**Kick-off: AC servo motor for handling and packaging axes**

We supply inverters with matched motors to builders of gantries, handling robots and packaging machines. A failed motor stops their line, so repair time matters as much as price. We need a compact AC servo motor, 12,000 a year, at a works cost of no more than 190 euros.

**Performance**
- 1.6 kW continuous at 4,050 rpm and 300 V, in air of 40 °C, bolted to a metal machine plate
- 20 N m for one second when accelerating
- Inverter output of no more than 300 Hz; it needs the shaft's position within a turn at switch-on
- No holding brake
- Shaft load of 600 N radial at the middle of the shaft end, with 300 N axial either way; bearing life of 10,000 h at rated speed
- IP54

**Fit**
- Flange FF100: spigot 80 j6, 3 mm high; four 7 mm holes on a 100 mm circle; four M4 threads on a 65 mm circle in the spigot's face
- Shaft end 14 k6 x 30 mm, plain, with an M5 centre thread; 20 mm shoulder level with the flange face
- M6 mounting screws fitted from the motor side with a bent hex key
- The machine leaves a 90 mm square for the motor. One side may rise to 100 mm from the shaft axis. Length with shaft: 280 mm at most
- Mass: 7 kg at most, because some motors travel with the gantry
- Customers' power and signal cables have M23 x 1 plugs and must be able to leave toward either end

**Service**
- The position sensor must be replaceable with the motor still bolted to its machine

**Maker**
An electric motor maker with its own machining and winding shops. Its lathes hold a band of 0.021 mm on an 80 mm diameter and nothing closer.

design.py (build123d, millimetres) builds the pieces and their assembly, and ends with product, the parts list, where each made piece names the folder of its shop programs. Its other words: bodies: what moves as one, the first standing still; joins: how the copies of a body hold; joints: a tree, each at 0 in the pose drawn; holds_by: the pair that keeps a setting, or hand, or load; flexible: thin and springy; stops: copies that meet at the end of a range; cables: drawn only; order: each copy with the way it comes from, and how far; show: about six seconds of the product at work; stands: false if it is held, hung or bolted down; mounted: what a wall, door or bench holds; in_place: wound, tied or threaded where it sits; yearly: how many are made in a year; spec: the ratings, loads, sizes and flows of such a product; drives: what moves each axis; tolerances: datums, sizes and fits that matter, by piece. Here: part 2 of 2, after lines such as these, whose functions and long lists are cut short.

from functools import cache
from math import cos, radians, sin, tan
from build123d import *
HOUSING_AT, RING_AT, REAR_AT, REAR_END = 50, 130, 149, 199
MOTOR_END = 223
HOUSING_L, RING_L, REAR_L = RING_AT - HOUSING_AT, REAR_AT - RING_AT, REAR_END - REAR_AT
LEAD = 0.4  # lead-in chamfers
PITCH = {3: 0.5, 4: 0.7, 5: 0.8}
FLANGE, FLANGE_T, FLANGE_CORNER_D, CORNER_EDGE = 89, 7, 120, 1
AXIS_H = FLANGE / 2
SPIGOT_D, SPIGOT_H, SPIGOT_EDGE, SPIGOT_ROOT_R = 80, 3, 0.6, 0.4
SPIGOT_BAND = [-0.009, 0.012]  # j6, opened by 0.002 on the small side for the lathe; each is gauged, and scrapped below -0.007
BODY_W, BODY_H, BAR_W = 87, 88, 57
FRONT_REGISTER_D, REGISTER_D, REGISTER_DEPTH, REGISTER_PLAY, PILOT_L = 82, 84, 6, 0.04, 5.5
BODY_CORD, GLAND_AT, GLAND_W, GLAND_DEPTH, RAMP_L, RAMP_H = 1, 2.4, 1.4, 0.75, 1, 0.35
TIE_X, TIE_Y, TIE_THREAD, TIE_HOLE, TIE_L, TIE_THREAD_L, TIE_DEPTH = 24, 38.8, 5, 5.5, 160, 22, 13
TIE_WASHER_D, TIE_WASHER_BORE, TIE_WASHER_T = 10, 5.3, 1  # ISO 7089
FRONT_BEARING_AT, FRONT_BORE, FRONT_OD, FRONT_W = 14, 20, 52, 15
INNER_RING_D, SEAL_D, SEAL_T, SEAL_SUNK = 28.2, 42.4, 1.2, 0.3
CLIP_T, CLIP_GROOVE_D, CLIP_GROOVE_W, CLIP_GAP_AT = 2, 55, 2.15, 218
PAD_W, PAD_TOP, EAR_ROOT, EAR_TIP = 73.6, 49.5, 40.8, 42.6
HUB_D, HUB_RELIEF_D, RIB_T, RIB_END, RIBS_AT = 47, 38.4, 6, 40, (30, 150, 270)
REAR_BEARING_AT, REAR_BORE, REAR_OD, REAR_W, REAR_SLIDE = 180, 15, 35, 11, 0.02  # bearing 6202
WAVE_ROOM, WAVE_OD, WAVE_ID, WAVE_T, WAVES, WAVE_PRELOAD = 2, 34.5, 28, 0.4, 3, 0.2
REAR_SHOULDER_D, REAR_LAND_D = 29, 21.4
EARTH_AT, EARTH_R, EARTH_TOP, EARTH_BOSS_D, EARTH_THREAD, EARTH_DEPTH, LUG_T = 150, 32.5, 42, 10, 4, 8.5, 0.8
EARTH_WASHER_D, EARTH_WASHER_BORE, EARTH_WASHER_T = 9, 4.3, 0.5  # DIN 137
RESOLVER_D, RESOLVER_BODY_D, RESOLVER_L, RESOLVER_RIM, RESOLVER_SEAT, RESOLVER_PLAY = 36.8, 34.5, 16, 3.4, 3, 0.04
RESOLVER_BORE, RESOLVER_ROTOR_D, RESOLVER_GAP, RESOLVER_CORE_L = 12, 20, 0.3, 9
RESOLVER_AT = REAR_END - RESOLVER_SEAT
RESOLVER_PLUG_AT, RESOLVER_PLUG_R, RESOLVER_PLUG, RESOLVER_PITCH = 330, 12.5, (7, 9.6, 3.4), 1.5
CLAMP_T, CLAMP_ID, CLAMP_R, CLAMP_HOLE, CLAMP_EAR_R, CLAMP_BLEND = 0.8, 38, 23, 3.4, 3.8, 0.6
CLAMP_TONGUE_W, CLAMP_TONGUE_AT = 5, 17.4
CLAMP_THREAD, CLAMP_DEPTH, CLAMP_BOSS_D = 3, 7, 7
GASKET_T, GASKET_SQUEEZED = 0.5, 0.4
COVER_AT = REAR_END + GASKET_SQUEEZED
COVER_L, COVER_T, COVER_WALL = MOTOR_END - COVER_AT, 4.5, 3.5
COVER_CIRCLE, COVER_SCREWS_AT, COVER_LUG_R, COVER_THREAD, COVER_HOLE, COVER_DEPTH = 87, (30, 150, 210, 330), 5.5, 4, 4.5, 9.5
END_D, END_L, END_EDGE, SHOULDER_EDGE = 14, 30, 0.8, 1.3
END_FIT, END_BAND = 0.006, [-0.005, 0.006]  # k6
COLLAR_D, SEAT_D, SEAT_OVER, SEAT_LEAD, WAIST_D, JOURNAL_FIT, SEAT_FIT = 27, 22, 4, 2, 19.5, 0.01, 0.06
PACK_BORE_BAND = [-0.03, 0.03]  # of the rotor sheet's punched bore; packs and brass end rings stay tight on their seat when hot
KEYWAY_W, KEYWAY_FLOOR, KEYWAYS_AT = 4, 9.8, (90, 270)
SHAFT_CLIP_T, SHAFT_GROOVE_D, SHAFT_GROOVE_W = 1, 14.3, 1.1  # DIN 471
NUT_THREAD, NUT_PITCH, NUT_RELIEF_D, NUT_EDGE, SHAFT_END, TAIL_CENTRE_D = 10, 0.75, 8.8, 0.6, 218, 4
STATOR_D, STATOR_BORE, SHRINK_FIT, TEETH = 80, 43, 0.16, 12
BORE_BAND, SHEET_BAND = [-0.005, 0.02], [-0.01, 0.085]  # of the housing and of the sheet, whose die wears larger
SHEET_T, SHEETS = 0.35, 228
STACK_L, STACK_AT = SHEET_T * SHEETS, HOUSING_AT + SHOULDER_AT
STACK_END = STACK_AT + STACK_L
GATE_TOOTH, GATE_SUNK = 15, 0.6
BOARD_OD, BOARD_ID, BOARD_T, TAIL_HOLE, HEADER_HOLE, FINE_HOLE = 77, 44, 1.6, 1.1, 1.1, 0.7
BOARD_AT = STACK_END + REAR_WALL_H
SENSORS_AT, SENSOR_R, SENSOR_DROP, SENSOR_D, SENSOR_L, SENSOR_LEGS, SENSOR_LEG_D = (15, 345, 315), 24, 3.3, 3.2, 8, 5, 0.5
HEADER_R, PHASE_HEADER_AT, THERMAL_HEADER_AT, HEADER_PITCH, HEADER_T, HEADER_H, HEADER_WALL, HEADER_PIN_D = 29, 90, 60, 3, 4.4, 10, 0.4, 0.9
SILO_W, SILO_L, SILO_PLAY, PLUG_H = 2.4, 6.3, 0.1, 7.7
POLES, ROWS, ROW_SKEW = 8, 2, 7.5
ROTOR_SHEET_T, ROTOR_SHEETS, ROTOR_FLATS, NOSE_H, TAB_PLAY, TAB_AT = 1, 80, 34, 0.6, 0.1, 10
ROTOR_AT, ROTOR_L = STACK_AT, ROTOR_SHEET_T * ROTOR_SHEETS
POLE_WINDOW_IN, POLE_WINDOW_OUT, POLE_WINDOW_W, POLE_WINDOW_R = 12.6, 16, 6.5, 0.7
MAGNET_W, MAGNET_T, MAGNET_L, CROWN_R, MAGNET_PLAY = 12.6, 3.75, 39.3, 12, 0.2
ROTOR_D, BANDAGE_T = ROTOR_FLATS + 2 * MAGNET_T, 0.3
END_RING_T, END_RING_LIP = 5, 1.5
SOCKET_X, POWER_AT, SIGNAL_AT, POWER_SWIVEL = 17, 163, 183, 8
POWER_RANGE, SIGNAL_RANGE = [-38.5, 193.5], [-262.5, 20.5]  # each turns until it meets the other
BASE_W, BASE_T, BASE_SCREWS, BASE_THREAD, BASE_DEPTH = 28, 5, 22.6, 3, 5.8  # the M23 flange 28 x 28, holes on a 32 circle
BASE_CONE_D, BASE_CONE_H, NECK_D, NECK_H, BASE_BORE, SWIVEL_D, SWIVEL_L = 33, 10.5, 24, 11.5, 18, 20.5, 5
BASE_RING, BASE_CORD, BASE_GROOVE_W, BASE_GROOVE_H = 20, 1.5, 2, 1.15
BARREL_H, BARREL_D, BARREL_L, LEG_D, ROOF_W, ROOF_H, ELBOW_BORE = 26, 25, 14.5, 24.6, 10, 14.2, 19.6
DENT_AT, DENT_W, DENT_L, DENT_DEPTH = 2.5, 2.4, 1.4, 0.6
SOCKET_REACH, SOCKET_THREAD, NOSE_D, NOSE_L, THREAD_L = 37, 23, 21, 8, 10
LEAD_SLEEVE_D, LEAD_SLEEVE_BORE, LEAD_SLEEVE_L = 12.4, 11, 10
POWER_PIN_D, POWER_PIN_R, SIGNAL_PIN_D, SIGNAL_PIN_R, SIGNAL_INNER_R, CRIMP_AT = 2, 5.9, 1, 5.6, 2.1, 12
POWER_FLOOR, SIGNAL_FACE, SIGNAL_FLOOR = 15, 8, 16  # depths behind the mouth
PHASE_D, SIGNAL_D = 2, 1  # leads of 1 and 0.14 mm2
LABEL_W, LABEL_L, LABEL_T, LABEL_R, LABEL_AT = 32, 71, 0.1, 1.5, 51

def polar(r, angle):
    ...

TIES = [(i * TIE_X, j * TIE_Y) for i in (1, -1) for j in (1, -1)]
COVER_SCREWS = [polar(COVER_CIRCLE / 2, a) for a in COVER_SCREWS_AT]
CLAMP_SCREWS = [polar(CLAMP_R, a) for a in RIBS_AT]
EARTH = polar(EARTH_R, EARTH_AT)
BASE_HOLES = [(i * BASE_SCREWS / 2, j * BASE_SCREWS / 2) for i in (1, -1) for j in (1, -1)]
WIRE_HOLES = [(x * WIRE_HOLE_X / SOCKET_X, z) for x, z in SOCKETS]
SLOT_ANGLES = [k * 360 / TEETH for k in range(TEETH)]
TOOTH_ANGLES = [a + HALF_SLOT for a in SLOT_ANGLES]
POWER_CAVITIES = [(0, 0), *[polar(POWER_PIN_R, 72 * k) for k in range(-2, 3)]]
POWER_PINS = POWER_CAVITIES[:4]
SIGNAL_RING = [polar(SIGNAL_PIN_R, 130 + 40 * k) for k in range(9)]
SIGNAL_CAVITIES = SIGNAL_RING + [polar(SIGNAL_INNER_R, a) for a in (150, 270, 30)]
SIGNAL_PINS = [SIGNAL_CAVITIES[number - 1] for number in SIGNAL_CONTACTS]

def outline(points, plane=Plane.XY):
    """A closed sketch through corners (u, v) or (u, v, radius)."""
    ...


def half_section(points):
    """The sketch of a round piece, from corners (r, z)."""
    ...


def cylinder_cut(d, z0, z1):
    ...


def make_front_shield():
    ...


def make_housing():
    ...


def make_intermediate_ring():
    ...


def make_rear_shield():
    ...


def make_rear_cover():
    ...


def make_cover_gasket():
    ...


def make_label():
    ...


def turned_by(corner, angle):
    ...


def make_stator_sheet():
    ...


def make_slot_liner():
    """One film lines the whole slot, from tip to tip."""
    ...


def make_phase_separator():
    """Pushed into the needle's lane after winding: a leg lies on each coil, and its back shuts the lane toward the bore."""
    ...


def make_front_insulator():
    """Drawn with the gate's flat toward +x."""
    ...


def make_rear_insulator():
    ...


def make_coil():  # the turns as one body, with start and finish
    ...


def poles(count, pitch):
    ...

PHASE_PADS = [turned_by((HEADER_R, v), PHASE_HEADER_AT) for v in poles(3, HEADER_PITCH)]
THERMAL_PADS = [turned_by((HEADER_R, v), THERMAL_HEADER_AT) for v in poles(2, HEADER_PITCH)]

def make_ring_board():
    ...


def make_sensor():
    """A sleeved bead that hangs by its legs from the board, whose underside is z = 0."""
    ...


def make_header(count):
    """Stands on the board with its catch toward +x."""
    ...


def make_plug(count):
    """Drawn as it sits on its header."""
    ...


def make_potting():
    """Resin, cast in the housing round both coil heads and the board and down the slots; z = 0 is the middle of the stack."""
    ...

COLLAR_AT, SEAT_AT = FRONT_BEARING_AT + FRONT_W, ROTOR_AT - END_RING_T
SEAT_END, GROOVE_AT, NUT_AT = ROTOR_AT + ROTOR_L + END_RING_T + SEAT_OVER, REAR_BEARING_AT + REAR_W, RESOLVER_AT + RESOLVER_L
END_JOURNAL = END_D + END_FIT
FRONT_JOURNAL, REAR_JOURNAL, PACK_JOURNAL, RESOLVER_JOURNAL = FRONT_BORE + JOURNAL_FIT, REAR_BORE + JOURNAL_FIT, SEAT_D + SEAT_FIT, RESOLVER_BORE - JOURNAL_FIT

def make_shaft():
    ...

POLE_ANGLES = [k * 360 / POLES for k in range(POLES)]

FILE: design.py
def rotor_corners():
    """Eight flats, with a nose between each two that places the magnets."""
    flat, half = ROTOR_FLATS / 2, (MAGNET_W + MAGNET_PLAY) / 2
    return [turned_by(p, a) for a in POLE_ANGLES for p in [(flat + NOSE_H, -half), (flat, -half), (flat, half), (flat + NOSE_H, half)]]


def pole_window_corners():
    return [(POLE_WINDOW_IN, -POLE_WINDOW_W / 2, POLE_WINDOW_R), (POLE_WINDOW_OUT, 0, POLE_WINDOW_R), (POLE_WINDOW_IN, POLE_WINDOW_W / 2, POLE_WINDOW_R)]


def rotor_bore():
    """Its two tabs stand half the skew beside a pole, so that a pack turned end for end gives the second row."""
    with BuildSketch() as bore:
        Circle(SEAT_D / 2)
        with PolarLocations(TAB_AT, len(KEYWAYS_AT), KEYWAYS_AT[0] + ROW_SKEW / 2):
            RectangleRounded(KEYWAY_W, KEYWAY_W - TAB_PLAY, LEAD, align=(Align.MIN, Align.CENTER), mode=Mode.SUBTRACT)
    return bore.sketch


def make_rotor_sheet():
    with BuildPart() as sheet:
        with BuildSketch():
            add(outline(rotor_corners()))
            add(rotor_bore(), mode=Mode.SUBTRACT)
            with PolarLocations(0, POLES):
                add(outline(pole_window_corners()), mode=Mode.SUBTRACT)
        extrude(amount=ROTOR_SHEET_T)
    return sheet.part


def make_magnet():
    with BuildPart() as magnet:
        with BuildSketch():
            Rectangle(MAGNET_T + 1, MAGNET_W, align=(Align.MIN, Align.CENTER))
            with Locations((MAGNET_T - CROWN_R, 0)):
                Circle(CROWN_R, mode=Mode.INTERSECT)
        extrude(amount=MAGNET_L / 2, both=True)
    return magnet.part


def make_end_ring():
    """z = 0 lies on the stack; the lip guards the edge of the bandage."""
    bore, r, lip = SEAT_D / 2, ROTOR_D / 2, END_RING_T - END_RING_LIP
    with BuildPart() as ring:
        revolve(half_section([(bore + LEAD, 0), (r, 0), (r, lip), (r + BANDAGE_T, lip), (r + BANDAGE_T, END_RING_T - LEAD), (r + BANDAGE_T - LEAD, END_RING_T),
                              (bore + LEAD, END_RING_T), (bore, END_RING_T - LEAD), (bore, LEAD)]), Axis.Z)
    return ring.part


def make_sleeve(outside, bore, length):
    with BuildPart() as sleeve:
        with BuildSketch():
            Circle(outside / 2)
            Circle(bore / 2, mode=Mode.SUBTRACT)
        extrude(amount=length)
    return sleeve.part


def make_bandage():
    return make_sleeve(ROTOR_D + 2 * BANDAGE_T, ROTOR_D, ROTOR_L + 2 * (END_RING_T - END_RING_LIP))


# ---------------------------------------------------------------- bearings, clips and resolver

def make_front_inner_ring():
    with BuildPart() as ring:
        add(make_sleeve(INNER_RING_D, FRONT_BORE, FRONT_W))
        fillet(ring.edges().filter_by(GeomType.CIRCLE).group_by(SortBy.RADIUS)[0], 1.1)
    return ring.part


def make_front_outer_ring():  # balls and cage as part of the ring
    inner, seal, sunk = INNER_RING_D / 2 + 0.1, SEAL_D / 2, SEAL_T + SEAL_SUNK
    with BuildPart() as ring:
        revolve(half_section([(inner, sunk), (seal, sunk), (seal, 0), (FRONT_OD / 2, 0, 1.1), (FRONT_OD / 2, FRONT_W, 1.1), (seal, FRONT_W),
                              (seal, FRONT_W - sunk), (inner, FRONT_W - sunk)]), Axis.Z)
    return ring.part


def make_bearing_seal():
    lip = INNER_RING_D / 2 + 0.1
    with BuildPart() as seal:
        revolve(half_section([(lip, 0.3), (lip + 0.5, 0.3), (lip + 0.8, 0.6), (lip + 1.4, 0), (SEAL_D / 2, 0), (SEAL_D / 2, SEAL_T), (lip, SEAL_T)]), Axis.Z)
    return seal.part


def make_rear_inner_ring():
    bore, r, mid = REAR_BORE / 2, REAR_LAND_D / 2, REAR_W / 2
    with BuildPart() as ring:
        revolve(half_section([(bore, 0, 0.6), (r, 0), (r, mid - 2), (r - 1, mid - 1), (r - 1, mid + 1), (r, mid + 2), (r, REAR_W), (bore, REAR_W, 0.6)]), Axis.Z)
    return ring.part


def make_rear_outer_ring():  # the row of balls as a rib that runs in the inner ring's raceway
    r, mid = REAR_LAND_D / 2 + 0.05, REAR_W / 2
    with BuildPart() as ring:
        revolve(half_section([(r, 0), (REAR_OD / 2, 0, 0.6), (REAR_OD / 2, REAR_W, 0.6), (r, REAR_W), (r, mid + 2), (r - 1, mid + 1), (r - 1, mid - 1), (r, mid - 2)]), Axis.Z)
    return ring.part


def make_bore_circlip():
    """DIN 472 as it sits in its groove, the gap toward +x."""
    eye_r, eye_angle, gap_angle = 24.6, 21, 15
    with BuildPart() as clip:
        with BuildSketch():
            with Locations([polar(eye_r + 0.6, a) for a in (eye_angle, -eye_angle)]):
                Circle(3.6)
            add(make_sleeve(2 * FRONT_OD, 47.8, 1).faces().sort_by(Axis.Z)[-1].moved(Pos(1.1, 0, -1)))
            Circle(CLIP_GROOVE_D / 2, mode=Mode.INTERSECT)
            add(outline([(0, 0), polar(FRONT_OD, -gap_angle), polar(FRONT_OD, gap_angle)]), mode=Mode.SUBTRACT)
            with Locations([polar(eye_r, a) for a in (eye_angle, -eye_angle)]):
                Circle(1.25, mode=Mode.SUBTRACT)
        extrude(amount=CLIP_T)
    return clip.part


def make_shaft_circlip():
    eyes = [polar(8.9, a) for a in (18, -18)]
    with BuildPart() as clip:
        with BuildSketch():
            with Locations((-0.45, 0)):
                Circle(8.9)
            with Locations(eyes):
                Circle(1.8)
                Circle(0.85, mode=Mode.SUBTRACT)
            Circle(SHAFT_GROOVE_D / 2, mode=Mode.SUBTRACT)
            Rectangle(REAR_BORE, 2.2, align=(Align.MIN, Align.CENTER), mode=Mode.SUBTRACT)
        extrude(amount=SHAFT_CLIP_T)
    return clip.part


def make_wave_washer():  # as fitted, a little into both faces
    rise = (WAVE_ROOM + WAVE_PRELOAD - WAVE_T) / 2
    rims = [Edge.make_spline([Vector(*polar(d / 2, a), rise * (1 - cos(radians(WAVES * a)))) for a in range(0, 360, 10)], periodic=True) for d in (WAVE_ID, WAVE_OD)]
    with BuildPart() as washer:
        add(Solid.extrude(Face.make_surface_from_curves(*rims), (0, 0, WAVE_T)))
    return washer.part


def make_resolver_stator():
    bore, rim, body = RESOLVER_ROTOR_D / 2 + RESOLVER_GAP, RESOLVER_D / 2, RESOLVER_BODY_D / 2
    with BuildPart() as stator:
        revolve(half_section([(bore, 0), (rim - LEAD, 0), (rim, LEAD), (rim, RESOLVER_RIM), (body, RESOLVER_RIM), (body, RESOLVER_CORE_L), (bore, RESOLVER_CORE_L)]), Axis.Z)
    return stator.part


def make_resolver_hood():
    """The moulded hood over the resolver's coil heads; its socket is sunk toward +x, so that the clamp passes over it."""
    with BuildPart() as hood:
        add(make_sleeve(RESOLVER_BODY_D, RESOLVER_ROTOR_D + 2 * RESOLVER_GAP, RESOLVER_L - RESOLVER_CORE_L))
        fillet(hood.edges().group_by(Axis.Z)[-1].sort_by(SortBy.RADIUS)[-1], 1)
        with Locations((RESOLVER_PLUG_R, 0, (RESOLVER_L - RESOLVER_CORE_L) / 2)):
            add(make_resolver_plug(), mode=Mode.SUBTRACT)
    return hood.part


def make_resolver_plug():
    with BuildPart() as plug:
        Box(*RESOLVER_PLUG, align=(Align.MIN, Align.CENTER, Align.CENTER))
        chamfer(plug.edges().filter_by(Axis.X).group_by(Axis.Z)[-1], 0.8)  # the key
    return plug.part


def make_resolver_rotor():
    return make_sleeve(RESOLVER_ROTOR_D, RESOLVER_BORE, RESOLVER_L)


def make_resolver_clamp():  # drawn flat, its tongues 0.4 into the rim that lifts them
    with BuildPart() as clamp:
        with BuildSketch() as flat:
            Circle(CLAMP_R)
            with Locations(CLAMP_SCREWS):
                Circle(CLAMP_EAR_R)
            Circle(CLAMP_ID / 2, mode=Mode.SUBTRACT)
            with PolarLocations(CLAMP_TONGUE_AT, len(RIBS_AT), RIBS_AT[0] + 60):
                Rectangle(CLAMP_EAR_R, CLAMP_TONGUE_W, align=(Align.MIN, Align.CENTER))
            fillet([corner for corner in flat.vertices() if abs(corner.Y) > 0.01], CLAMP_BLEND)
            with Locations(CLAMP_SCREWS):
                Circle(CLAMP_HOLE / 2, mode=Mode.SUBTRACT)
        extrude(amount=CLAMP_T)
    return clamp.part


# ---------------------------------------------------------------- connectors

def make_socket_base():
    with BuildPart() as base:
        revolve(half_section([(0, 0), (BASE_CONE_D / 2 + 2, 0), (BASE_CONE_D / 2, BASE_T), (NECK_D / 2, BASE_CONE_H), (NECK_D / 2, NECK_H), (0, NECK_H)]), Axis.Z)
        with BuildSketch():
            RectangleRounded(BASE_W, BASE_W, 2.7)
        extrude(amount=BASE_T)
        with BuildSketch():
            RectangleRounded(BASE_W, BASE_W, 2.7)
        extrude(amount=NECK_H, mode=Mode.INTERSECT)
        with Locations([(x, y, NECK_H) for x, y in BASE_HOLES]):
            CounterBoreHole(BASE_THREAD / 2 + 0.1, BASE_THREAD + 0.1, NECK_H - BASE_T)
        with Locations((0, 0, NECK_H)):
            CounterBoreHole(BASE_BORE / 2, SWIVEL_D / 2, SWIVEL_L)
        add(make_sleeve(BASE_RING + 2 * BASE_GROOVE_W, BASE_RING, BASE_GROOVE_H), mode=Mode.SUBTRACT)
    return base.part


def across_barrel(reach):
    """The plane across the barrel, reach ahead of the swivel axis, looking out of the mouth."""
    return Plane(origin=(0, -reach, BARREL_H), x_dir=(1, 0, 0), z_dir=(0, -1, 0))


def barrel_section(reach, r, eaves, roof_w, roof_h):
    x, y = polar(r, eaves)
    with BuildSketch(across_barrel(reach)) as sketch:
        with BuildLine():
            ThreePointArc((-x, y), (0, -r), (x, y))
            Polyline((x, y), (roof_w / 2, roof_h), (-roof_w / 2, roof_h), (-x, y))
        make_face()
    return sketch.sketch


def make_socket_elbow():
    back = BARREL_D / 2 + 0.3
    with BuildPart() as elbow:
        loft([barrel_section(BARREL_L, BARREL_D / 2, 55, ROOF_W - 2, BARREL_D / 2 - 0.3), barrel_section(-back - 1, back, 25, ROOF_W, ROOF_H)], ruled=True)
        with BuildSketch():  # the heel is round in plan
            Circle(back)
            Rectangle(2 * BARREL_D, BARREL_D, align=(Align.CENTER, Align.MAX))
        extrude(amount=2 * BARREL_H, mode=Mode.INTERSECT)
        revolve(half_section([(0, NECK_H - SWIVEL_L), (SWIVEL_D / 2 - 0.05, NECK_H - SWIVEL_L), (SWIVEL_D / 2 - 0.05, NECK_H), (LEG_D / 2 - LEAD, NECK_H),
                              (LEG_D / 2, NECK_H + LEAD), (LEG_D / 2, BARREL_H), (0, BARREL_H)]), Axis.Z)
        revolve(cylinder_cut(BASE_BORE, 0, BARREL_H + 4), Axis.Z, mode=Mode.SUBTRACT)
        with BuildSketch(across_barrel(-4)):
            Circle(ELBOW_BORE / 2)
        extrude(amount=BARREL_D, mode=Mode.SUBTRACT)
        with BuildSketch(Plane.XY.offset(BARREL_H + BARREL_D / 2 - DENT_DEPTH)):  # the dent in the roof, behind the sleeve
            with Locations((0, DENT_AT - BARREL_L)):
                SlotOverall(DENT_W, DENT_L)
        extrude(amount=2 * DENT_DEPTH, mode=Mode.SUBTRACT)
    return elbow.part


MOUTH_L = SOCKET_REACH - BARREL_L  # sleeve, insert and pins are drawn with z = 0 on the barrel's face


def make_socket_sleeve():
    """The bright mouth, with its M23 x 1 thread broken at four places for quick-lock plugs."""
    with BuildPart() as sleeve:
        add(make_sleeve(NOSE_D, ELBOW_BORE, MOUTH_L))
        chamfer(sleeve.edges().group_by(Axis.Z)[-1].sort_by(SortBy.RADIUS)[-1], 0.2)
        with BuildSketch(Plane.XY.offset(MOUTH_L - NOSE_L)):
            Circle(SOCKET_THREAD / 2)
            Circle(NOSE_D / 2 - 0.2, mode=Mode.SUBTRACT)
            with PolarLocations(SOCKET_THREAD / 2, 4, 45):
                Rectangle(4, 4.5, mode=Mode.SUBTRACT)
        extrude(amount=-THREAD_L)
    return sleeve.part


def make_power_insert():
    with BuildPart() as insert:
        add(make_sleeve(ELBOW_BORE, ELBOW_BORE - 2.6, MOUTH_L - 0.3))
        Cylinder(ELBOW_BORE / 2, MOUTH_L - POWER_FLOOR, align=(Align.CENTER, Align.CENTER, Align.MIN))
        with Locations((0, ELBOW_BORE / 2 - 1.5)):  # key
            Box(1.6, 1.6, MOUTH_L - 3, align=(Align.CENTER, Align.CENTER, Align.MIN))
        with Locations(POWER_CAVITIES):
            Hole(POWER_PIN_D / 2)
    return insert.part


def make_signal_insert():
    with BuildPart() as insert:
        Cylinder(ELBOW_BORE / 2, MOUTH_L - SIGNAL_FLOOR, align=(Align.CENTER, Align.CENTER, Align.MIN))
        with BuildSketch():
            Circle(SIGNAL_PIN_R + 0.7)
            with Locations(SIGNAL_RING):
                Circle(1.6)
        extrude(amount=MOUTH_L - SIGNAL_FACE)
        with Locations(SIGNAL_CAVITIES):
            Hole(SIGNAL_PIN_D / 2)
    return insert.part


def make_signal_seal():
    return make_sleeve(ELBOW_BORE, ELBOW_BORE - 3, SIGNAL_FLOOR - SIGNAL_FACE)


def make_pin(d, tip):
    with BuildPart() as pin:
        revolve(half_section([(0, CRIMP_AT - BARREL_L), (0.7 * d, CRIMP_AT - BARREL_L), (0.7 * d, 0), (d / 2, 0), (d / 2, tip, 0.45 * d), (0, tip)]), Axis.Z)
    return pin.part


def make_power_pin():
    return make_pin(POWER_PIN_D, MOUTH_L - 2)


def make_signal_pin():
    return make_pin(SIGNAL_PIN_D, MOUTH_L - SIGNAL_FACE + 3)


def make_lead_sleeve():
    """Pushed into a wire hole of the pad, it keeps the leads off the metal as the elbow turns."""
    return make_sleeve(LEAD_SLEEVE_D, LEAD_SLEEVE_BORE, LEAD_SLEEVE_L)


LUG_REACH, LUG_BARREL_D = 11, 3.2


def make_earth_lug():
    with BuildPart() as lug:
        with BuildSketch():
            Circle(EARTH_THREAD)
            Rectangle(LUG_REACH - 3, LUG_BARREL_D - 0.6, align=(Align.MIN, Align.CENTER))
            Circle(EARTH_THREAD / 2 + 0.15, mode=Mode.SUBTRACT)
        extrude(amount=LUG_T)
        with BuildSketch(Plane.YZ.offset(LUG_REACH)):
            with Locations((0, LUG_BARREL_D / 2 + 0.2)):
                Circle(LUG_BARREL_D / 2)
        extrude(amount=-4.5)
    return lug.part


# ---------------------------------------------------------------- standard parts

def make_cap_screw(d, length):
    head, key = {3: (5.5, 2.5), 4: (7, 3), 5: (8.5, 4)}[d]
    with BuildPart() as screw:
        revolve(half_section([(0, -length), (0.38 * d, -length), (d / 2, 0.12 * d - length), (d / 2, 0), (head / 2, 0), (head / 2, 0.9 * d), (head / 2 - 0.08 * d, d), (0, d)]), Axis.Z)
        with BuildSketch(Plane.XY.offset(d)):
            RegularPolygon(key / 2, 6, major_radius=False)
        extrude(amount=-0.55 * d, mode=Mode.SUBTRACT)
    return screw.part


def make_pan_screw(d, length):
    head, high = {3: (5.6, 2.4), 4: (8, 3.1)}[d]
    with BuildPart() as screw:
        revolve(half_section([(0, -length), (0.38 * d, -length), (d / 2, 0.12 * d - length), (d / 2, 0), (head / 2, 0), (head / 2, high, 0.55 * high), (0, high)]), Axis.Z)
        with BuildSketch(Plane.XY.offset(high)):
            Rectangle(1.1 * d, 0.22 * d)
            Rectangle(0.22 * d, 1.1 * d)
        extrude(amount=-0.55 * high, mode=Mode.SUBTRACT)
    return screw.part


def make_earth_washer():
    return make_sleeve(EARTH_WASHER_D, EARTH_WASHER_BORE, EARTH_WASHER_T)


def make_tie_washer():
    return make_sleeve(TIE_WASHER_D, TIE_WASHER_BORE, TIE_WASHER_T)


def make_resolver_nut():
    with BuildPart() as nut:
        with BuildSketch():
            RegularPolygon(8, 6, major_radius=False)
        extrude(amount=5)
        revolve(half_section([(NUT_THREAD / 2, 0), (7.9, 0), (9.4, 1.1), (9.4, 3.9), (7.9, 5), (NUT_THREAD / 2, 5)]), Axis.Z, mode=Mode.INTERSECT)
    return nut.part


def make_o_ring(bore, cord):
    with BuildPart() as ring:
        Torus((bore + cord) / 2, cord / 2)
    return ring.part


# ---------------------------------------------------------------- places

MOTOR = Location(Plane(origin=(0, 0, AXIS_H), x_dir=(-1, 0, 0), z_dir=(0, 1, 0)))
FLIP = Rot(Y=180)
STACK_MID = STACK_AT + STACK_L / 2
ROW_L = ROTOR_L / ROWS
POWER_BASE, SIGNAL_BASE = Pos(SOCKET_X, POWER_AT, AXIS_H + PAD_TOP), Pos(-SOCKET_X, SIGNAL_AT, AXIS_H + PAD_TOP)
POWER_ELBOW, SIGNAL_ELBOW = POWER_BASE * Rot(Z=POWER_SWIVEL), SIGNAL_BASE
POWER_MOUTH, SIGNAL_MOUTH = (elbow * Location(across_barrel(BARREL_L)) for elbow in (POWER_ELBOW, SIGNAL_ELBOW))
GLAND_MID = GLAND_AT + GLAND_W / 2
FRONT_RING, BODY_RING = FRONT_REGISTER_D - 2 * BODY_CORD, REGISTER_D - 2 * BODY_CORD
LUG = Pos(*EARTH, REAR_AT + EARTH_TOP) * Rot(Z=EARTH_AT - 100)


def at(z, turn=0):
    return MOTOR * Pos(0, 0, z) * Rot(Z=turn)


PACKS = [at(ROTOR_AT, -ROW_SKEW / 2), at(ROTOR_AT + ROTOR_L, ROW_SKEW / 2) * FLIP]
MAGNET_PLACES = [pack * Rot(Z=a) * Pos(ROTOR_FLATS / 2, 0, ROW_L / 2) for pack in PACKS for a in POLE_ANGLES]
PHASE_HEADER, THERMAL_HEADER = (at(BOARD_AT + BOARD_T, a) * Pos(HEADER_R) for a in (PHASE_HEADER_AT, THERMAL_HEADER_AT))
HOOD_MID = (RESOLVER_AT + RESOLVER_CORE_L + NUT_AT) / 2

if __name__ == "__main__":
    stator_sheet, rotor_sheet, liner, separator, coil, magnet = make_stator_sheet(), make_rotor_sheet(), make_slot_liner(), make_phase_separator(), make_coil(), make_magnet()
    end_ring, seal, sensor, base, elbow, sleeve = make_end_ring(), make_bearing_seal(), make_sensor(), make_socket_base(), make_socket_elbow(), make_socket_sleeve()
    power_pin, signal_pin, body_ring, base_ring = make_power_pin(), make_signal_pin(), make_o_ring(BODY_RING, BODY_CORD), make_o_ring(BASE_RING, BASE_CORD)
    tie_screw, cover_screw, clamp_screw, base_screw = make_cap_screw(TIE_THREAD, TIE_L), make_cap_screw(COVER_THREAD, 12), make_cap_screw(CLAMP_THREAD, 6), make_pan_screw(BASE_THREAD, 10)
    assembly = Compound(children=[
        at(0) * make_front_shield(),  # Front shield-1
        at(HOUSING_AT) * make_housing(),  # Housing-1
        at(RING_AT) * make_intermediate_ring(),  # Intermediate ring-1
        at(REAR_AT) * make_rear_shield(),  # Rear shield-1
        at(COVER_AT) * make_rear_cover(),  # Rear cover-1
        at((REAR_END + COVER_AT - GASKET_T) / 2) * make_cover_gasket(),  # Cover gasket-1
        Pos(0, LABEL_AT + LABEL_L / 2, AXIS_H + BODY_H / 2) * make_label(),  # Label-1
        at(HOUSING_AT - GLAND_MID) * make_o_ring(FRONT_RING, BODY_CORD),  # Front ring-1
        *[at(z) * body_ring for z in (RING_AT + GLAND_MID, REAR_AT - GLAND_MID)],  # Body ring
        *[at(REAR_END + TIE_WASHER_T) * Pos(x, y) * tie_screw for x, y in TIES],  # Tie screw
        *[at(REAR_END) * Pos(x, y) * make_tie_washer() for x, y in TIES],  # Tie washer
        *[at(COVER_AT + COVER_T) * Pos(x, y) * cover_screw for x, y in COVER_SCREWS],  # Cover screw
        *[at(STACK_AT + k * SHEET_T) * stator_sheet for k in range(SHEETS)],  # Stator sheet
        *[at(STACK_MID, a) * liner for a in SLOT_ANGLES],  # Slot liner
        *[at(STACK_MID, a) * separator for a in SLOT_ANGLES],  # Phase separator
        at(STACK_AT) * FLIP * Rot(Z=GATE_TOOTH) * make_front_insulator(),  # Front insulator-1
        at(STACK_END) * make_rear_insulator(),  # Rear insulator-1
        *[at(STACK_MID, a) * coil for a in TOOTH_ANGLES],  # Coil
        at(BOARD_AT) * make_ring_board(),  # Ring board-1
        at(BOARD_AT, SENSORS_AT[0]) * Pos(SENSOR_R) * sensor,  # Temperature sensor-1
        *[at(BOARD_AT, a) * Pos(SENSOR_R) * sensor for a in SENSORS_AT[1:]],  # Thermistor
        PHASE_HEADER * make_header(3),  # Phase header-1
        PHASE_HEADER * make_plug(3),  # Phase plug-1
        THERMAL_HEADER * make_header(2),  # Thermal header-1
        THERMAL_HEADER * make_plug(2),  # Thermal plug-1
        at(STACK_MID) * make_potting(),  # Potting-1
        at(0) * make_shaft(),  # Shaft-1
        *[pack * Pos(0, 0, k * ROTOR_SHEET_T) * rotor_sheet for pack in PACKS for k in range(ROTOR_SHEETS // ROWS)],  # Rotor sheet

        *[place * magnet for place in MAGNET_PLACES],  # Magnet
        *[place * end_ring for place in (at(ROTOR_AT) * FLIP, at(ROTOR_AT + ROTOR_L))],  # End ring
        at(SEAT_AT + END_RING_LIP) * make_bandage(),  # Bandage-1
        at(FRONT_BEARING_AT) * make_front_inner_ring(),  # Front inner ring-1
        at(FRONT_BEARING_AT) * make_front_outer_ring(),  # Front outer ring-1
        *[place * seal for place in (at(FRONT_BEARING_AT + SEAL_SUNK), at(COLLAR_AT - SEAL_SUNK) * FLIP)],  # Bearing seal
        at(FRONT_BEARING_AT - CLIP_T, CLIP_GAP_AT) * make_bore_circlip(),  # Bore circlip-1
        at(REAR_BEARING_AT) * make_rear_inner_ring(),  # Rear inner ring-1
        at(REAR_BEARING_AT) * make_rear_outer_ring(),  # Rear outer ring-1
        at(GROOVE_AT) * make_shaft_circlip(),  # Shaft circlip-1
        at(GROOVE_AT - WAVE_PRELOAD / 2) * make_wave_washer(),  # Wave washer-1
        at(RESOLVER_AT) * make_resolver_stator(),  # Resolver stator-1
        at(RESOLVER_AT + RESOLVER_CORE_L, RESOLVER_PLUG_AT) * make_resolver_hood(),  # Resolver hood-1
        at(HOOD_MID, RESOLVER_PLUG_AT) * Pos(RESOLVER_PLUG_R) * make_resolver_plug(),  # Resolver plug-1
        at(RESOLVER_AT) * make_resolver_rotor(),  # Resolver rotor-1
        at(NUT_AT) * make_resolver_nut(),  # Resolver nut-1
        at(REAR_END) * make_resolver_clamp(),  # Resolver clamp-1
        *[at(REAR_END + CLAMP_T) * Pos(x, y) * clamp_screw for x, y in CLAMP_SCREWS],  # Clamp screw
        MOTOR * LUG * make_earth_lug(),  # Earth lug-1
        MOTOR * LUG * Pos(0, 0, LUG_T) * make_earth_washer(),  # Earth washer-1
        MOTOR * LUG * Pos(0, 0, LUG_T + EARTH_WASHER_T) * make_pan_screw(EARTH_THREAD, 8),  # Earth screw-1
        *[at(REAR_AT + z) * Pos(x, PAD_TOP) * Rot(X=90) * make_lead_sleeve() for x, z in WIRE_HOLES],  # Lead sleeve
        *[place * Pos(0, 0, BASE_GROOVE_H / 2) * base_ring for place in (POWER_BASE, SIGNAL_BASE)],  # Base ring
        *[place * Pos(x, y, BASE_T) * base_screw for place in (POWER_BASE, SIGNAL_BASE) for x, y in BASE_HOLES],  # Base screw
        POWER_BASE * base,  # Power base-1
        POWER_ELBOW * elbow,  # Power elbow-1
        POWER_MOUTH * sleeve,  # Power sleeve-1
        POWER_MOUTH * make_power_insert(),  # Power insert-1
        *[POWER_MOUTH * Pos(x, y) * power_pin for x, y in POWER_PINS],  # Power pin
        SIGNAL_BASE * base,  # Signal base-1
        SIGNAL_ELBOW * elbow,  # Signal elbow-1
        SIGNAL_MOUTH * sleeve,  # Signal sleeve-1
        SIGNAL_MOUTH * make_signal_insert(),  # Signal insert-1
        SIGNAL_MOUTH * Pos(0, 0, MOUTH_L - SIGNAL_FLOOR) * make_signal_seal(),  # Signal seal-1
        *[SIGNAL_MOUTH * Pos(x, y) * signal_pin for x, y in SIGNAL_PINS],  # Signal pin
    ])


# ---------------------------------------------------------------- product

def copies(piece, count, first=1):
    return [f"{piece}-{k}" for k in range(first, count + 1)]


def point(body, place, spot, heading):
    """A point of a lead and its heading there, given in the coordinates of place."""
    start, ahead = (place * Pos(spot)).position, (place * Pos(spot) * Pos(heading)).position
    return [body, [round(v, 2) for v in start], [round(v, 3) for v in (ahead - start).normalized()]]


def lead(d, colour, run, socket, lane, pin):
    """A lead that follows run through the motor, rises through the pad in its lane and ends in its pin."""
    (x, z), (body, mouth) = WIRE_HOLES[socket], [("power elbow", POWER_MOUTH), ("signal elbow", SIGNAL_MOUTH)][socket]
    rise = [((x + lane[0], y, REAR_AT + z + lane[1]), (0, 1, 0)) for y in (PAD_TOP - LEAD_SLEEVE_L, PAD_TOP + NECK_H - 4)]
    return {"d": d, "finish": f"{colour} plastic",
            "through": [point("frame", MOTOR, *p) for p in run + rise] + [point(body, mouth, (*pin, CRIMP_AT - BARREL_L), (0, 0, 1))]}


def loop(start, down, turn_at, until):
    """From a plug on the board back along the room, round a bend and forward again; the bend is the lead's slack."""
    across = Vector(down) - Vector(start)
    return [((*start, z), (0, 0, 1)) for z in (BOARD_AT + BOARD_T + HEADER_H + PLUG_H, turn_at)] + [
        ((*tuple(Vector(start) + across / 2)[:2], turn_at + across.length / 2), tuple(across)), *[((*down, z), (0, 0, -1)) for z in (turn_at, until)]]


def from_resolver(v, r, down):
    """From the resolver's plug in a slack arc round the hood, then forward into the room."""
    return [((*turned_by((RESOLVER_PLUG_R + RESOLVER_PLUG[0], v), RESOLVER_PLUG_AT), HOOD_MID), (*polar(1, RESOLVER_PLUG_AT), 0)),
            *[((*polar(r, a), HOOD_MID), (*polar(1, a + 90), 0)) for a in (0, 40)], *[((*down, z), (0, 0, -1)) for z in (REAR_END, SIGNAL_AT + 10)]]


EARTH_RUN = [(tuple((LUG * Pos(LUG_REACH, 0, LUG_BARREL_D / 2 + 0.2)).position), (*polar(1, EARTH_AT - 100), 0)),
             ((-10, 32, REAR_END - 4), (1, 0.3, 0)), ((-3, 33.5, SIGNAL_AT + 4), (0, 0, -1)), ((-9.5, 33, POWER_AT + 8.5), (-0.2, 0, -1))]
POWER_LANES = [(3.5, 2), (2, -2), (-0.5, 0), (-3, 0)]
SIGNAL_LANES = [(0.5, -4), (3.5, -1), (1, 3), (-1, 2), (-2.5, 2), (-1, -2), (-1, 0), (-3.5, 1)]
POWER_RUNS = [EARTH_RUN] + [loop(pad, down, POWER_AT + turn, POWER_AT + 8) for pad, down, turn in zip(PHASE_PADS, ((-12, 31), (-14.5, 28.5), (-17, 25.5)), (22, 19, 16))]
SIGNAL_RUNS = [loop(pad, down, SIGNAL_AT + turn, SIGNAL_AT + 4) for pad, down, turn in zip(THERMAL_PADS, ((22, 24.5), (19.5, 27.5)), (9, 12))] + [
    from_resolver(v, 28.5 - 0.8 * v, polar(31 - k // 3 * 1.5, 65 + k % 3 * 3)) for k, v in enumerate(poles(6, RESOLVER_PITCH))]

STATOR_SHEETS, ROTOR_STACK, MAGNETS = copies("Stator sheet", SHEETS), copies("Rotor sheet", ROTOR_SHEETS), copies("Magnet", POLES * ROWS)
PACK_SHEETS = [ROTOR_STACK[:ROTOR_SHEETS // ROWS], ROTOR_STACK[ROTOR_SHEETS // ROWS:]]
LINERS, SEPARATORS, COILS = copies("Slot liner", TEETH), copies("Phase separator", TEETH), copies("Coil", TEETH)
SENSORS, HEADERS, PLUGS = ["Temperature sensor-1", *copies("Thermistor", 2)], ["Phase header-1", "Thermal header-1"], ["Phase plug-1", "Thermal plug-1"]
INSULATORS = ["Front insulator-1", "Rear insulator-1"]
POWER_HEAD = ["Power elbow-1", "Power sleeve-1", "Power insert-1", *copies("Power pin", len(POWER_PINS))]
SIGNAL_HEAD = ["Signal elbow-1", "Signal sleeve-1", "Signal insert-1", "Signal seal-1", *copies("Signal pin", len(SIGNAL_PINS))]
FRONT, BACK, UP = [0, -1, 0], [0, 1, 0], [0, 0, 1]


def put(names, way, travel):
    return {"put": [names] if isinstance(names, str) else names, "from": way, "travel": travel}


def stacked(sheets, way):
    return [{"put": sheets[:1]}, *[put(name, way, 5) for name in sheets[1:]]]


def made(folder, material, finish):
    return {"folder": folder, "material": material, "finish": finish}


def bought(name, finish, material, grams, **more):
    return {"bought": name, "finish": finish, "material": material, "grams": grams, **more}


BLACK = "#232326 paint"
FRONT_BEARING = "ball bearing 6304-2RS C3, 20 x 52 x 15, FKM seals, polyurea grease for 150 C"
REAR_BEARING = "ball bearing 6202-2RS C3, 15 x 35 x 11, FKM seals, polyurea grease for 150 C"
RESOLVER = "frameless resolver size 15, one pole pair, 10 V 4 kHz, ratio 0.3, with a keyed socket and plug of 6 poles"
TIE = f"long socket cap screw M5 x {TIE_L}, class 10.9, thread {TIE_THREAD_L} long, with a captive hardened washer"
POWER_SOCKET = "M23 power connector, flange 28, angled and rotatable with friction, 6 cavities, 630 V 28 A"
SIGNAL_SOCKET = "M23 signal connector, flange 28, angled and rotatable with friction, 12 cavities, 160 V 7 A"

product = {
    "name": "AC servo motor, 89 mm flange, 1.6 kW, with resolver",
    "yearly": 12000,
    "pieces": {
        "Front shield": made("front_shield", "aluminium A356", "aluminium"),
        "Housing": made("housing", "aluminium 6063-T6", BLACK),
        "Intermediate ring": made("intermediate_ring", "aluminium A380", BLACK),
        "Rear shield": made("rear_shield", "aluminium A356-T6", BLACK),
        "Rear cover": made("rear_cover", "aluminium A380", BLACK),
        "Cover gasket": made("cover_gasket", "rubber FKM", "black rubber"),
        "Label": made("label", "PET", "#d8d8d8 plastic"),  # printed with the ratings and the hot-surface sign
        "Shaft": made("shaft", "steel C45", "steel"),
        "Stator sheet": made("stator_sheet", "electrical steel M270-35A", "steel"),  # EN 10106, annealed, insulated by its bonding varnish
        "Rotor sheet": made("rotor_sheet", "steel DC01", "steel"),
        # liners and separators are class F: PET film between two aramid papers
        "Slot liner": {**made("slot_liner", "PET and aramid laminate", "#efe6c8 plastic"), "flexible": True},
        "Phase separator": {**made("phase_separator", "PET and aramid laminate", "#efe6c8 plastic"), "flexible": True},
        # both insulators are class F, and V0 without additives
        "Front insulator": made("front_insulator", "PPS-GF40", "#e3dcc4 plastic"),
        "Rear insulator": made("rear_insulator", "PPS-GF40", "#e3dcc4 plastic"),
        "Ring board": made("ring_board", "FR4", "#1d6b38 plastic"),
        "End ring": made("end_ring", "brass C360", "brass"),
        "Resolver clamp": {**made("resolver_clamp", "stainless spring steel 301", "stainless steel"), "flexible": True},
        "Coil": bought("enamelled copper winding wire 0.8 mm, grade 2, class 200, 38 turns", "copper", "copper", 34),
        "Potting": bought("two-part epoxy potting resin, mineral filled, class F", "#7a4a1e plastic", "epoxy", 160),  # it also fills the gaps between the turns
        "Magnet": bought(f"magnet NdFeB N48UH, crowned, {MAGNET_L} x {MAGNET_W} x {MAGNET_T}, nickel plated", "chrome", "NdFeB", 12),
        "Bandage": bought("glass banding tape, epoxy impregnated, class H", "#c9b65a plastic", "glass fibre", 7),
        "Temperature sensor": bought("temperature sensor KTY83-110, double sleeved, reinforced insulation 4 kV", "#303030 plastic", "glass", 0.3),
        "Thermistor": bought("PTC thermistor 150 C, DIN 44081, double sleeved, reinforced insulation 4 kV", "#2b4fa0 plastic", "ceramic", 0.3),
        "Phase header": bought("keyed header for soldering, 3 poles, pitch 3, 600 V 13 A", "black plastic", "LCP", 0.8),
        "Phase plug": bought("keyed latching plug with crimp contacts, 3 poles, pitch 3, 600 V 13 A", "black plastic", "PA46", 0.9),
        "Thermal header": bought("keyed header for soldering, 2 poles, pitch 3", "black plastic", "LCP", 0.6),
        "Thermal plug": bought("keyed latching plug with crimp contacts, 2 poles, pitch 3", "black plastic", "PA46", 0.6),
        "Front inner ring": bought(FRONT_BEARING, "steel", "bearing steel 100Cr6", 36),
        "Front outer ring": bought(FRONT_BEARING, "steel", "bearing steel 100Cr6", 104),
        "Bearing seal": bought(FRONT_BEARING, "#7d2a20 plastic", "rubber FKM", 2.5),
        "Rear inner ring": bought(REAR_BEARING, "steel", "bearing steel 100Cr6", 12),
        "Rear outer ring": bought(REAR_BEARING, "steel", "bearing steel 100Cr6", 33),
        "Bore circlip": bought("circlip DIN 472 52 x 2", "blackened steel", "spring steel", 8.2, flexible=True),
        "Shaft circlip": bought("circlip DIN 471 15 x 1", "blackened steel", "spring steel", 0.7, flexible=True),
        "Wave washer": bought("wave washer for a 35 bore, 34.5 x 28 x 0.4, 3 waves, 3.4 high when free, 80 N at 2", "blackened steel", "spring steel", 1, flexible=True),
        "Resolver stator": bought(RESOLVER, "steel", "steel", 55),
        "Resolver hood": bought(RESOLVER, "black plastic", "PBT", 10),
        "Resolver plug": bought(RESOLVER, "#e6dfc2 plastic", "PBT", 0.3),
        "Resolver rotor": bought(RESOLVER, "copper", "steel", 25),
        "Resolver nut": {"bought": "ISO4035 M10x0.75"},
        "Front ring": {"bought": f"ORING {FRONT_RING}x{BODY_CORD}", "material": "rubber FKM"},
        "Body ring": {"bought": f"ORING {BODY_RING}x{BODY_CORD}", "material": "rubber FKM"},
        "Base ring": {"bought": f"ORING {BASE_RING}x{BASE_CORD}", "material": "rubber FKM"},
        "Tie screw": bought(TIE, "blackened steel", "steel", 26,
                            threads=[{"male": True, "d": TIE_THREAD, "pitch": PITCH[TIE_THREAD], "from": [0, 0, TIE_THREAD_L - TIE_L], "to": [0, 0, -TIE_L]}]),
        "Tie washer": bought(TIE, "blackened steel", "steel", 0.4),
        "Cover screw": {"bought": "ISO4762 M4x12"},
        "Clamp screw": {"bought": "ISO4762 M3x6"},
        "Base screw": {"bought": "ISO7045 M3x10", "finish": "blackened steel"},
        "Earth screw": {"bought": "ISO7045 M4x8"},
        "Earth washer": {"bought": "DIN137 M4"},
        "Earth lug": bought("earth ring terminal DIN 46234 4-1, tinned", "zinc steel", "copper", 0.7),
        "Lead sleeve": bought(f"silicone sleeving {LEAD_SLEEVE_BORE} x 0.7, class H, cut to {LEAD_SLEEVE_L}", "#b5532c rubber", "silicone", 0.3, flexible=True),
        "Power base": bought(POWER_SOCKET, BLACK, "zinc", 22),
        "Power elbow": bought(POWER_SOCKET, "#38383c paint", "zinc", 48),
        "Power sleeve": bought(POWER_SOCKET, "chrome", "brass", 13),
        "Power insert": bought(POWER_SOCKET, "#7d1c18 plastic", "PA6", 4),
        "Power pin": bought(POWER_SOCKET, "brass", "brass", 0.7),
        "Signal base": bought(SIGNAL_SOCKET, BLACK, "zinc", 22),
        "Signal elbow": bought(SIGNAL_SOCKET, "#38383c paint", "zinc", 48),
        "Signal sleeve": bought(SIGNAL_SOCKET, "chrome", "brass", 13),
        "Signal insert": bought(SIGNAL_SOCKET, "#e6dfc2 plastic", "PA6", 4),
        "Signal seal": bought(SIGNAL_SOCKET, "#5f7d4f plastic", "rubber FKM", 1),
        "Signal pin": bought(SIGNAL_SOCKET, "brass", "brass", 0.15),
    },
    "bodies": {
        "frame": ["Front shield-1"],
        "rotor": ["Shaft-1", *ROTOR_STACK, *MAGNETS, *copies("End ring", 2), "Bandage-1", "Front inner ring-1", "Rear inner ring-1",
                  "Shaft circlip-1", "Resolver rotor-1", "Resolver nut-1"],
        "power elbow": POWER_HEAD,
        "signal elbow": SIGNAL_HEAD,
    },
    "joins": [
        # the resolver nut and all screws except the earth screw also have thread-locking compound
        *[[a, b, "glue"] for stack in (STATOR_SHEETS, *PACK_SHEETS) for a, b in zip(stack, stack[1:])],  # baked bonding varnish
        *[[name, "Housing-1", "press"] for name in STATOR_SHEETS],  # shrink fit
        *[[name, "Ring board-1", "solder"] for name in COILS + SENSORS + HEADERS],
        *[[name, "Potting-1", "glue"] for name in COILS + SEPARATORS + INSULATORS + ["Ring board-1", "Housing-1"]],
        *[[plug, header, "snap"] for plug, header in zip(PLUGS, HEADERS)],
        *[[name, "Shaft-1", "press"] for name in ROTOR_STACK + copies("End ring", 2) + ["Front inner ring-1", "Rear inner ring-1"]],
        # each magnet is glued to all forty sheets of its row, and the bandage to the magnets as well
        *[[name, PACK_SHEETS[k // POLES][ROTOR_SHEETS // ROWS // 2], "glue"] for k, name in enumerate(MAGNETS)],
        *[["Bandage-1", name, "glue"] for name in copies("End ring", 2)],
        *[[name, "Rear shield-1", "press"] for name in copies("Lead sleeve", 2)],
        ["Bore circlip-1", "Front shield-1", "snap"], ["Shaft circlip-1", "Shaft-1", "snap"], ["Label-1", "Housing-1", "glue"],
    ],
    "joints": [
        {"name": "shaft", "type": "hinge", "on": "frame", "moves": "rotor", "at": [0, FRONT_BEARING_AT + FRONT_W / 2, AXIS_H], "axis": BACK},
        {"name": "power swivel", "type": "hinge", "on": "frame", "moves": "power elbow", "at": [SOCKET_X, POWER_AT, AXIS_H + PAD_TOP + NECK_H], "axis": UP,
         "range": POWER_RANGE, "holds_by": ["Power base-1", "Power elbow-1"]},
        {"name": "signal swivel", "type": "hinge", "on": "frame", "moves": "signal elbow", "at": [-SOCKET_X, SIGNAL_AT, AXIS_H + PAD_TOP + NECK_H], "axis": UP,
         "range": SIGNAL_RANGE, "holds_by": ["Signal base-1", "Signal elbow-1"]},
    ],
    "stops": [{"joint": "power swivel", "at": POWER_RANGE[0], "between": ["Power sleeve-1", "Signal sleeve-1"]},
              {"joint": "power swivel", "at": POWER_RANGE[1], "between": ["Power sleeve-1", "Signal elbow-1"]},
              *[{"joint": "signal swivel", "at": end, "between": ["Signal sleeve-1", "Power elbow-1"]} for end in SIGNAL_RANGE]],
    "drives": [{"joint": "shaft", "by": ["Coil-1", "Magnet-1"], "rated": 3.8, "peak": 20, "speed": 4050 * 6, "brake": False}],
    # Rails, all from the servo inverter in its own cabinet, which has the fuses, limits the current, brakes and cuts the torque at a stop:
    #   power, 300 V three-phase, 4.3 A rated, 6.1 A for 5.5 N m at standstill, 28 A for the seconds of a 20 N m peak: pins U, V, W, leads of 1 mm2, phase plug (13 A continuous; those seconds are to be tested), ring board, twelve coils in star
    #   earth: middle power pin, green and yellow lead, ring terminal on a bare boss of the rear shield, bare joint faces to the rest
    #   resolver, 10 V 4 kHz, 50 mA: signal pins 1 and 2 (excitation), 4 and 5 (cosine), 6 and 7 (sine), six leads, resolver plug, resolver stator
    #   temperature, 5 V 2 mA: signal pins 11 and 12, two leads, thermal plug, ring board (5.5 from all live copper), sensor and two thermistors in series
    # Each connector comes with its leads and plugs crimped on; every lead has a slack loop for plugging and for the swivel
    "cables": [
        *[lead(PHASE_D, colour, run, 0, lane, pin) for colour, run, lane, pin in zip(("#8fb52a", "black", "blue", "red"), POWER_RUNS, POWER_LANES, POWER_PINS)],
        *[lead(SIGNAL_D, colour, run, 1, lane, pin) for colour, run, lane, pin
          in zip(("brown", "green", "white", "orange", "red", "black", "yellow", "blue"), SIGNAL_RUNS, SIGNAL_LANES, SIGNAL_PINS)],
    ],
    "order": [
        {"group": "board", "steps": [{"put": ["Ring board-1"]}, put(SENSORS, FRONT, 10), put(HEADERS, BACK, 10)]},
        {"group": "stator", "steps": [
            *stacked(STATOR_SHEETS, BACK),
            put(LINERS, BACK, 90), put("Front insulator-1", FRONT, 10), put("Rear insulator-1", BACK, 10),
            {"put": COILS, "in_place": "wound"},
            put(SEPARATORS, BACK, 100), put("@board", BACK, 15), put("Housing-1", FRONT, 100),
            {"put": ["Potting-1"], "in_place": "poured"},
            # the shrink fit widens the housing, so its pilots, grooves and joint faces are finished now, from the stack's bore
            put("Front ring-1", FRONT, 15), put("Body ring-1", BACK, 25)]},
        {"group": "front pack", "steps": stacked(PACK_SHEETS[0], BACK)},
        {"group": "rear pack", "steps": stacked(PACK_SHEETS[1], FRONT)},
        {"group": "rotor", "steps": [
            {"put": ["Shaft-1"]},
            *[put(name, BACK, 180) for name in ("End ring-1", "@front pack", "@rear pack")],
            put("End ring-2", BACK, 95),
            *[put(name, point("rotor", place, (0, 0, 0), (1, 0, 0))[2], 10) for name, place in zip(MAGNETS, MAGNET_PLACES)],
            {"put": ["Bandage-1"], "in_place": "wound"},
            # the cured rotor is spun and balanced to G2.5 by drilling both end rings where it is heavy; these holes differ on each rotor and are left out
            put(["Front inner ring-1", "Front outer ring-1", *copies("Bearing seal", 2)], FRONT, 65),
            put(["Rear inner ring-1", "Rear outer ring-1"], BACK, 45), put("Shaft circlip-1", BACK, 30)]},
        {"group": "rear end", "steps": [{"put": ["Rear shield-1"]}, put("Body ring-2", FRONT, 10)]},
        {"put": ["Front shield-1"]},
        put("@stator", BACK, 20), put("Intermediate ring-1", BACK, 30), put("@rear end", BACK, 20),
        put(copies("Tie screw", 4) + copies("Tie washer", 4), BACK, TIE_L + 5),
        put("Wave washer-1", FRONT, 200), put("@rotor", FRONT, 230), put("Bore circlip-1", FRONT, 50),
        put(["Resolver rotor-1", "Resolver stator-1", "Resolver hood-1"], BACK, 25), put("Resolver nut-1", BACK, 10),
        put("Resolver clamp-1", BACK, 25), put(copies("Clamp screw", 3), BACK, 30),
        put(copies("Lead sleeve", 2), UP, 12), put(copies("Base ring", 2), UP, 10), put(["Power base-1", "Signal base-1"], UP, 20), put(copies("Base screw", 8), UP, 25),
        # each connector comes whole, and its elbow is swung aside to reach the four screws
        put(POWER_HEAD, UP, 20), put(SIGNAL_HEAD, UP, 50),
        put(PLUGS, BACK, 60), put("Resolver plug-1", point("frame", at(0, RESOLVER_PLUG_AT), (0, 0, 0), (1, 0, 0))[2], 10),
        put("Earth lug-1", BACK, 30), put("Earth washer-1", BACK, 30), put("Earth screw-1", BACK, 40),
        put("Cover gasket-1", BACK, 25), put("Rear cover-1", BACK, 25), put(copies("Cover screw", 4), BACK, 35),
        put("Label-1", UP, 10),
    ],
    "show": [
        {"move": {"shaft": 720}, "seconds": 1.2}, {"move": {"shaft": -360}, "seconds": 1.2},
        {"move": {"power swivel": 135, "signal swivel": -140}, "seconds": 1},
        {"move": {"shaft": 1440}, "seconds": 1.8, "steady": True},
        {"move": {"power swivel": 0, "signal swivel": 0}, "seconds": 1},
    ],
    "tolerances": {
        "Shaft": {"features": [{"at": [END_JOURNAL / 2, 0, -END_L / 2], "size": END_BAND},
                               {"at": [FRONT_JOURNAL / 2, 0, FRONT_BEARING_AT + FRONT_W / 2], "size": "js5"},
                               {"at": [PACK_JOURNAL / 2, 0, ROTOR_AT + ROTOR_L / 2], "size": "js5"},
                               {"at": [REAR_JOURNAL / 2, 0, REAR_BEARING_AT + REAR_W / 2], "size": "js5"}]},
        "Rotor sheet": {"features": [{"at": [SEAT_D / 2, 0, ROTOR_SHEET_T / 2], "size": PACK_BORE_BAND}]},
        "End ring": {"features": [{"at": [SEAT_D / 2, 0, END_RING_T / 2], "size": "H7"}]},
        "Front shield": {"features": [{"at": [SPIGOT_D / 2, 0, -SPIGOT_H / 2], "size": SPIGOT_BAND}]},
        "Housing": {"features": [{"at": [STATOR_D / 2, 0, HOUSING_L / 2], "size": BORE_BAND}]},
        "Stator sheet": {"features": [{"at": [(STATOR_D + SHRINK_FIT) / 2, 0, SHEET_T / 2], "size": SHEET_BAND}]},
    },
    "spec": {"grams": 6100, "size": [FLANGE, MOTOR_END + END_L, None], "volts": 300, "watts": 1600, "ip": 54,
             "mates": [["Front shield-1", "PCD 100"], ["Shaft-1", "M5"]],
             "loads": [{"joint": "shaft", "newton_metres": 20}, {"on": "Shaft-1", "newtons": 600, "way": [0, 0, -1], "at": [0, -END_L / 2, AXIS_H]}]},
    "stands": False, "mounted": ["Front shield-1"],
}
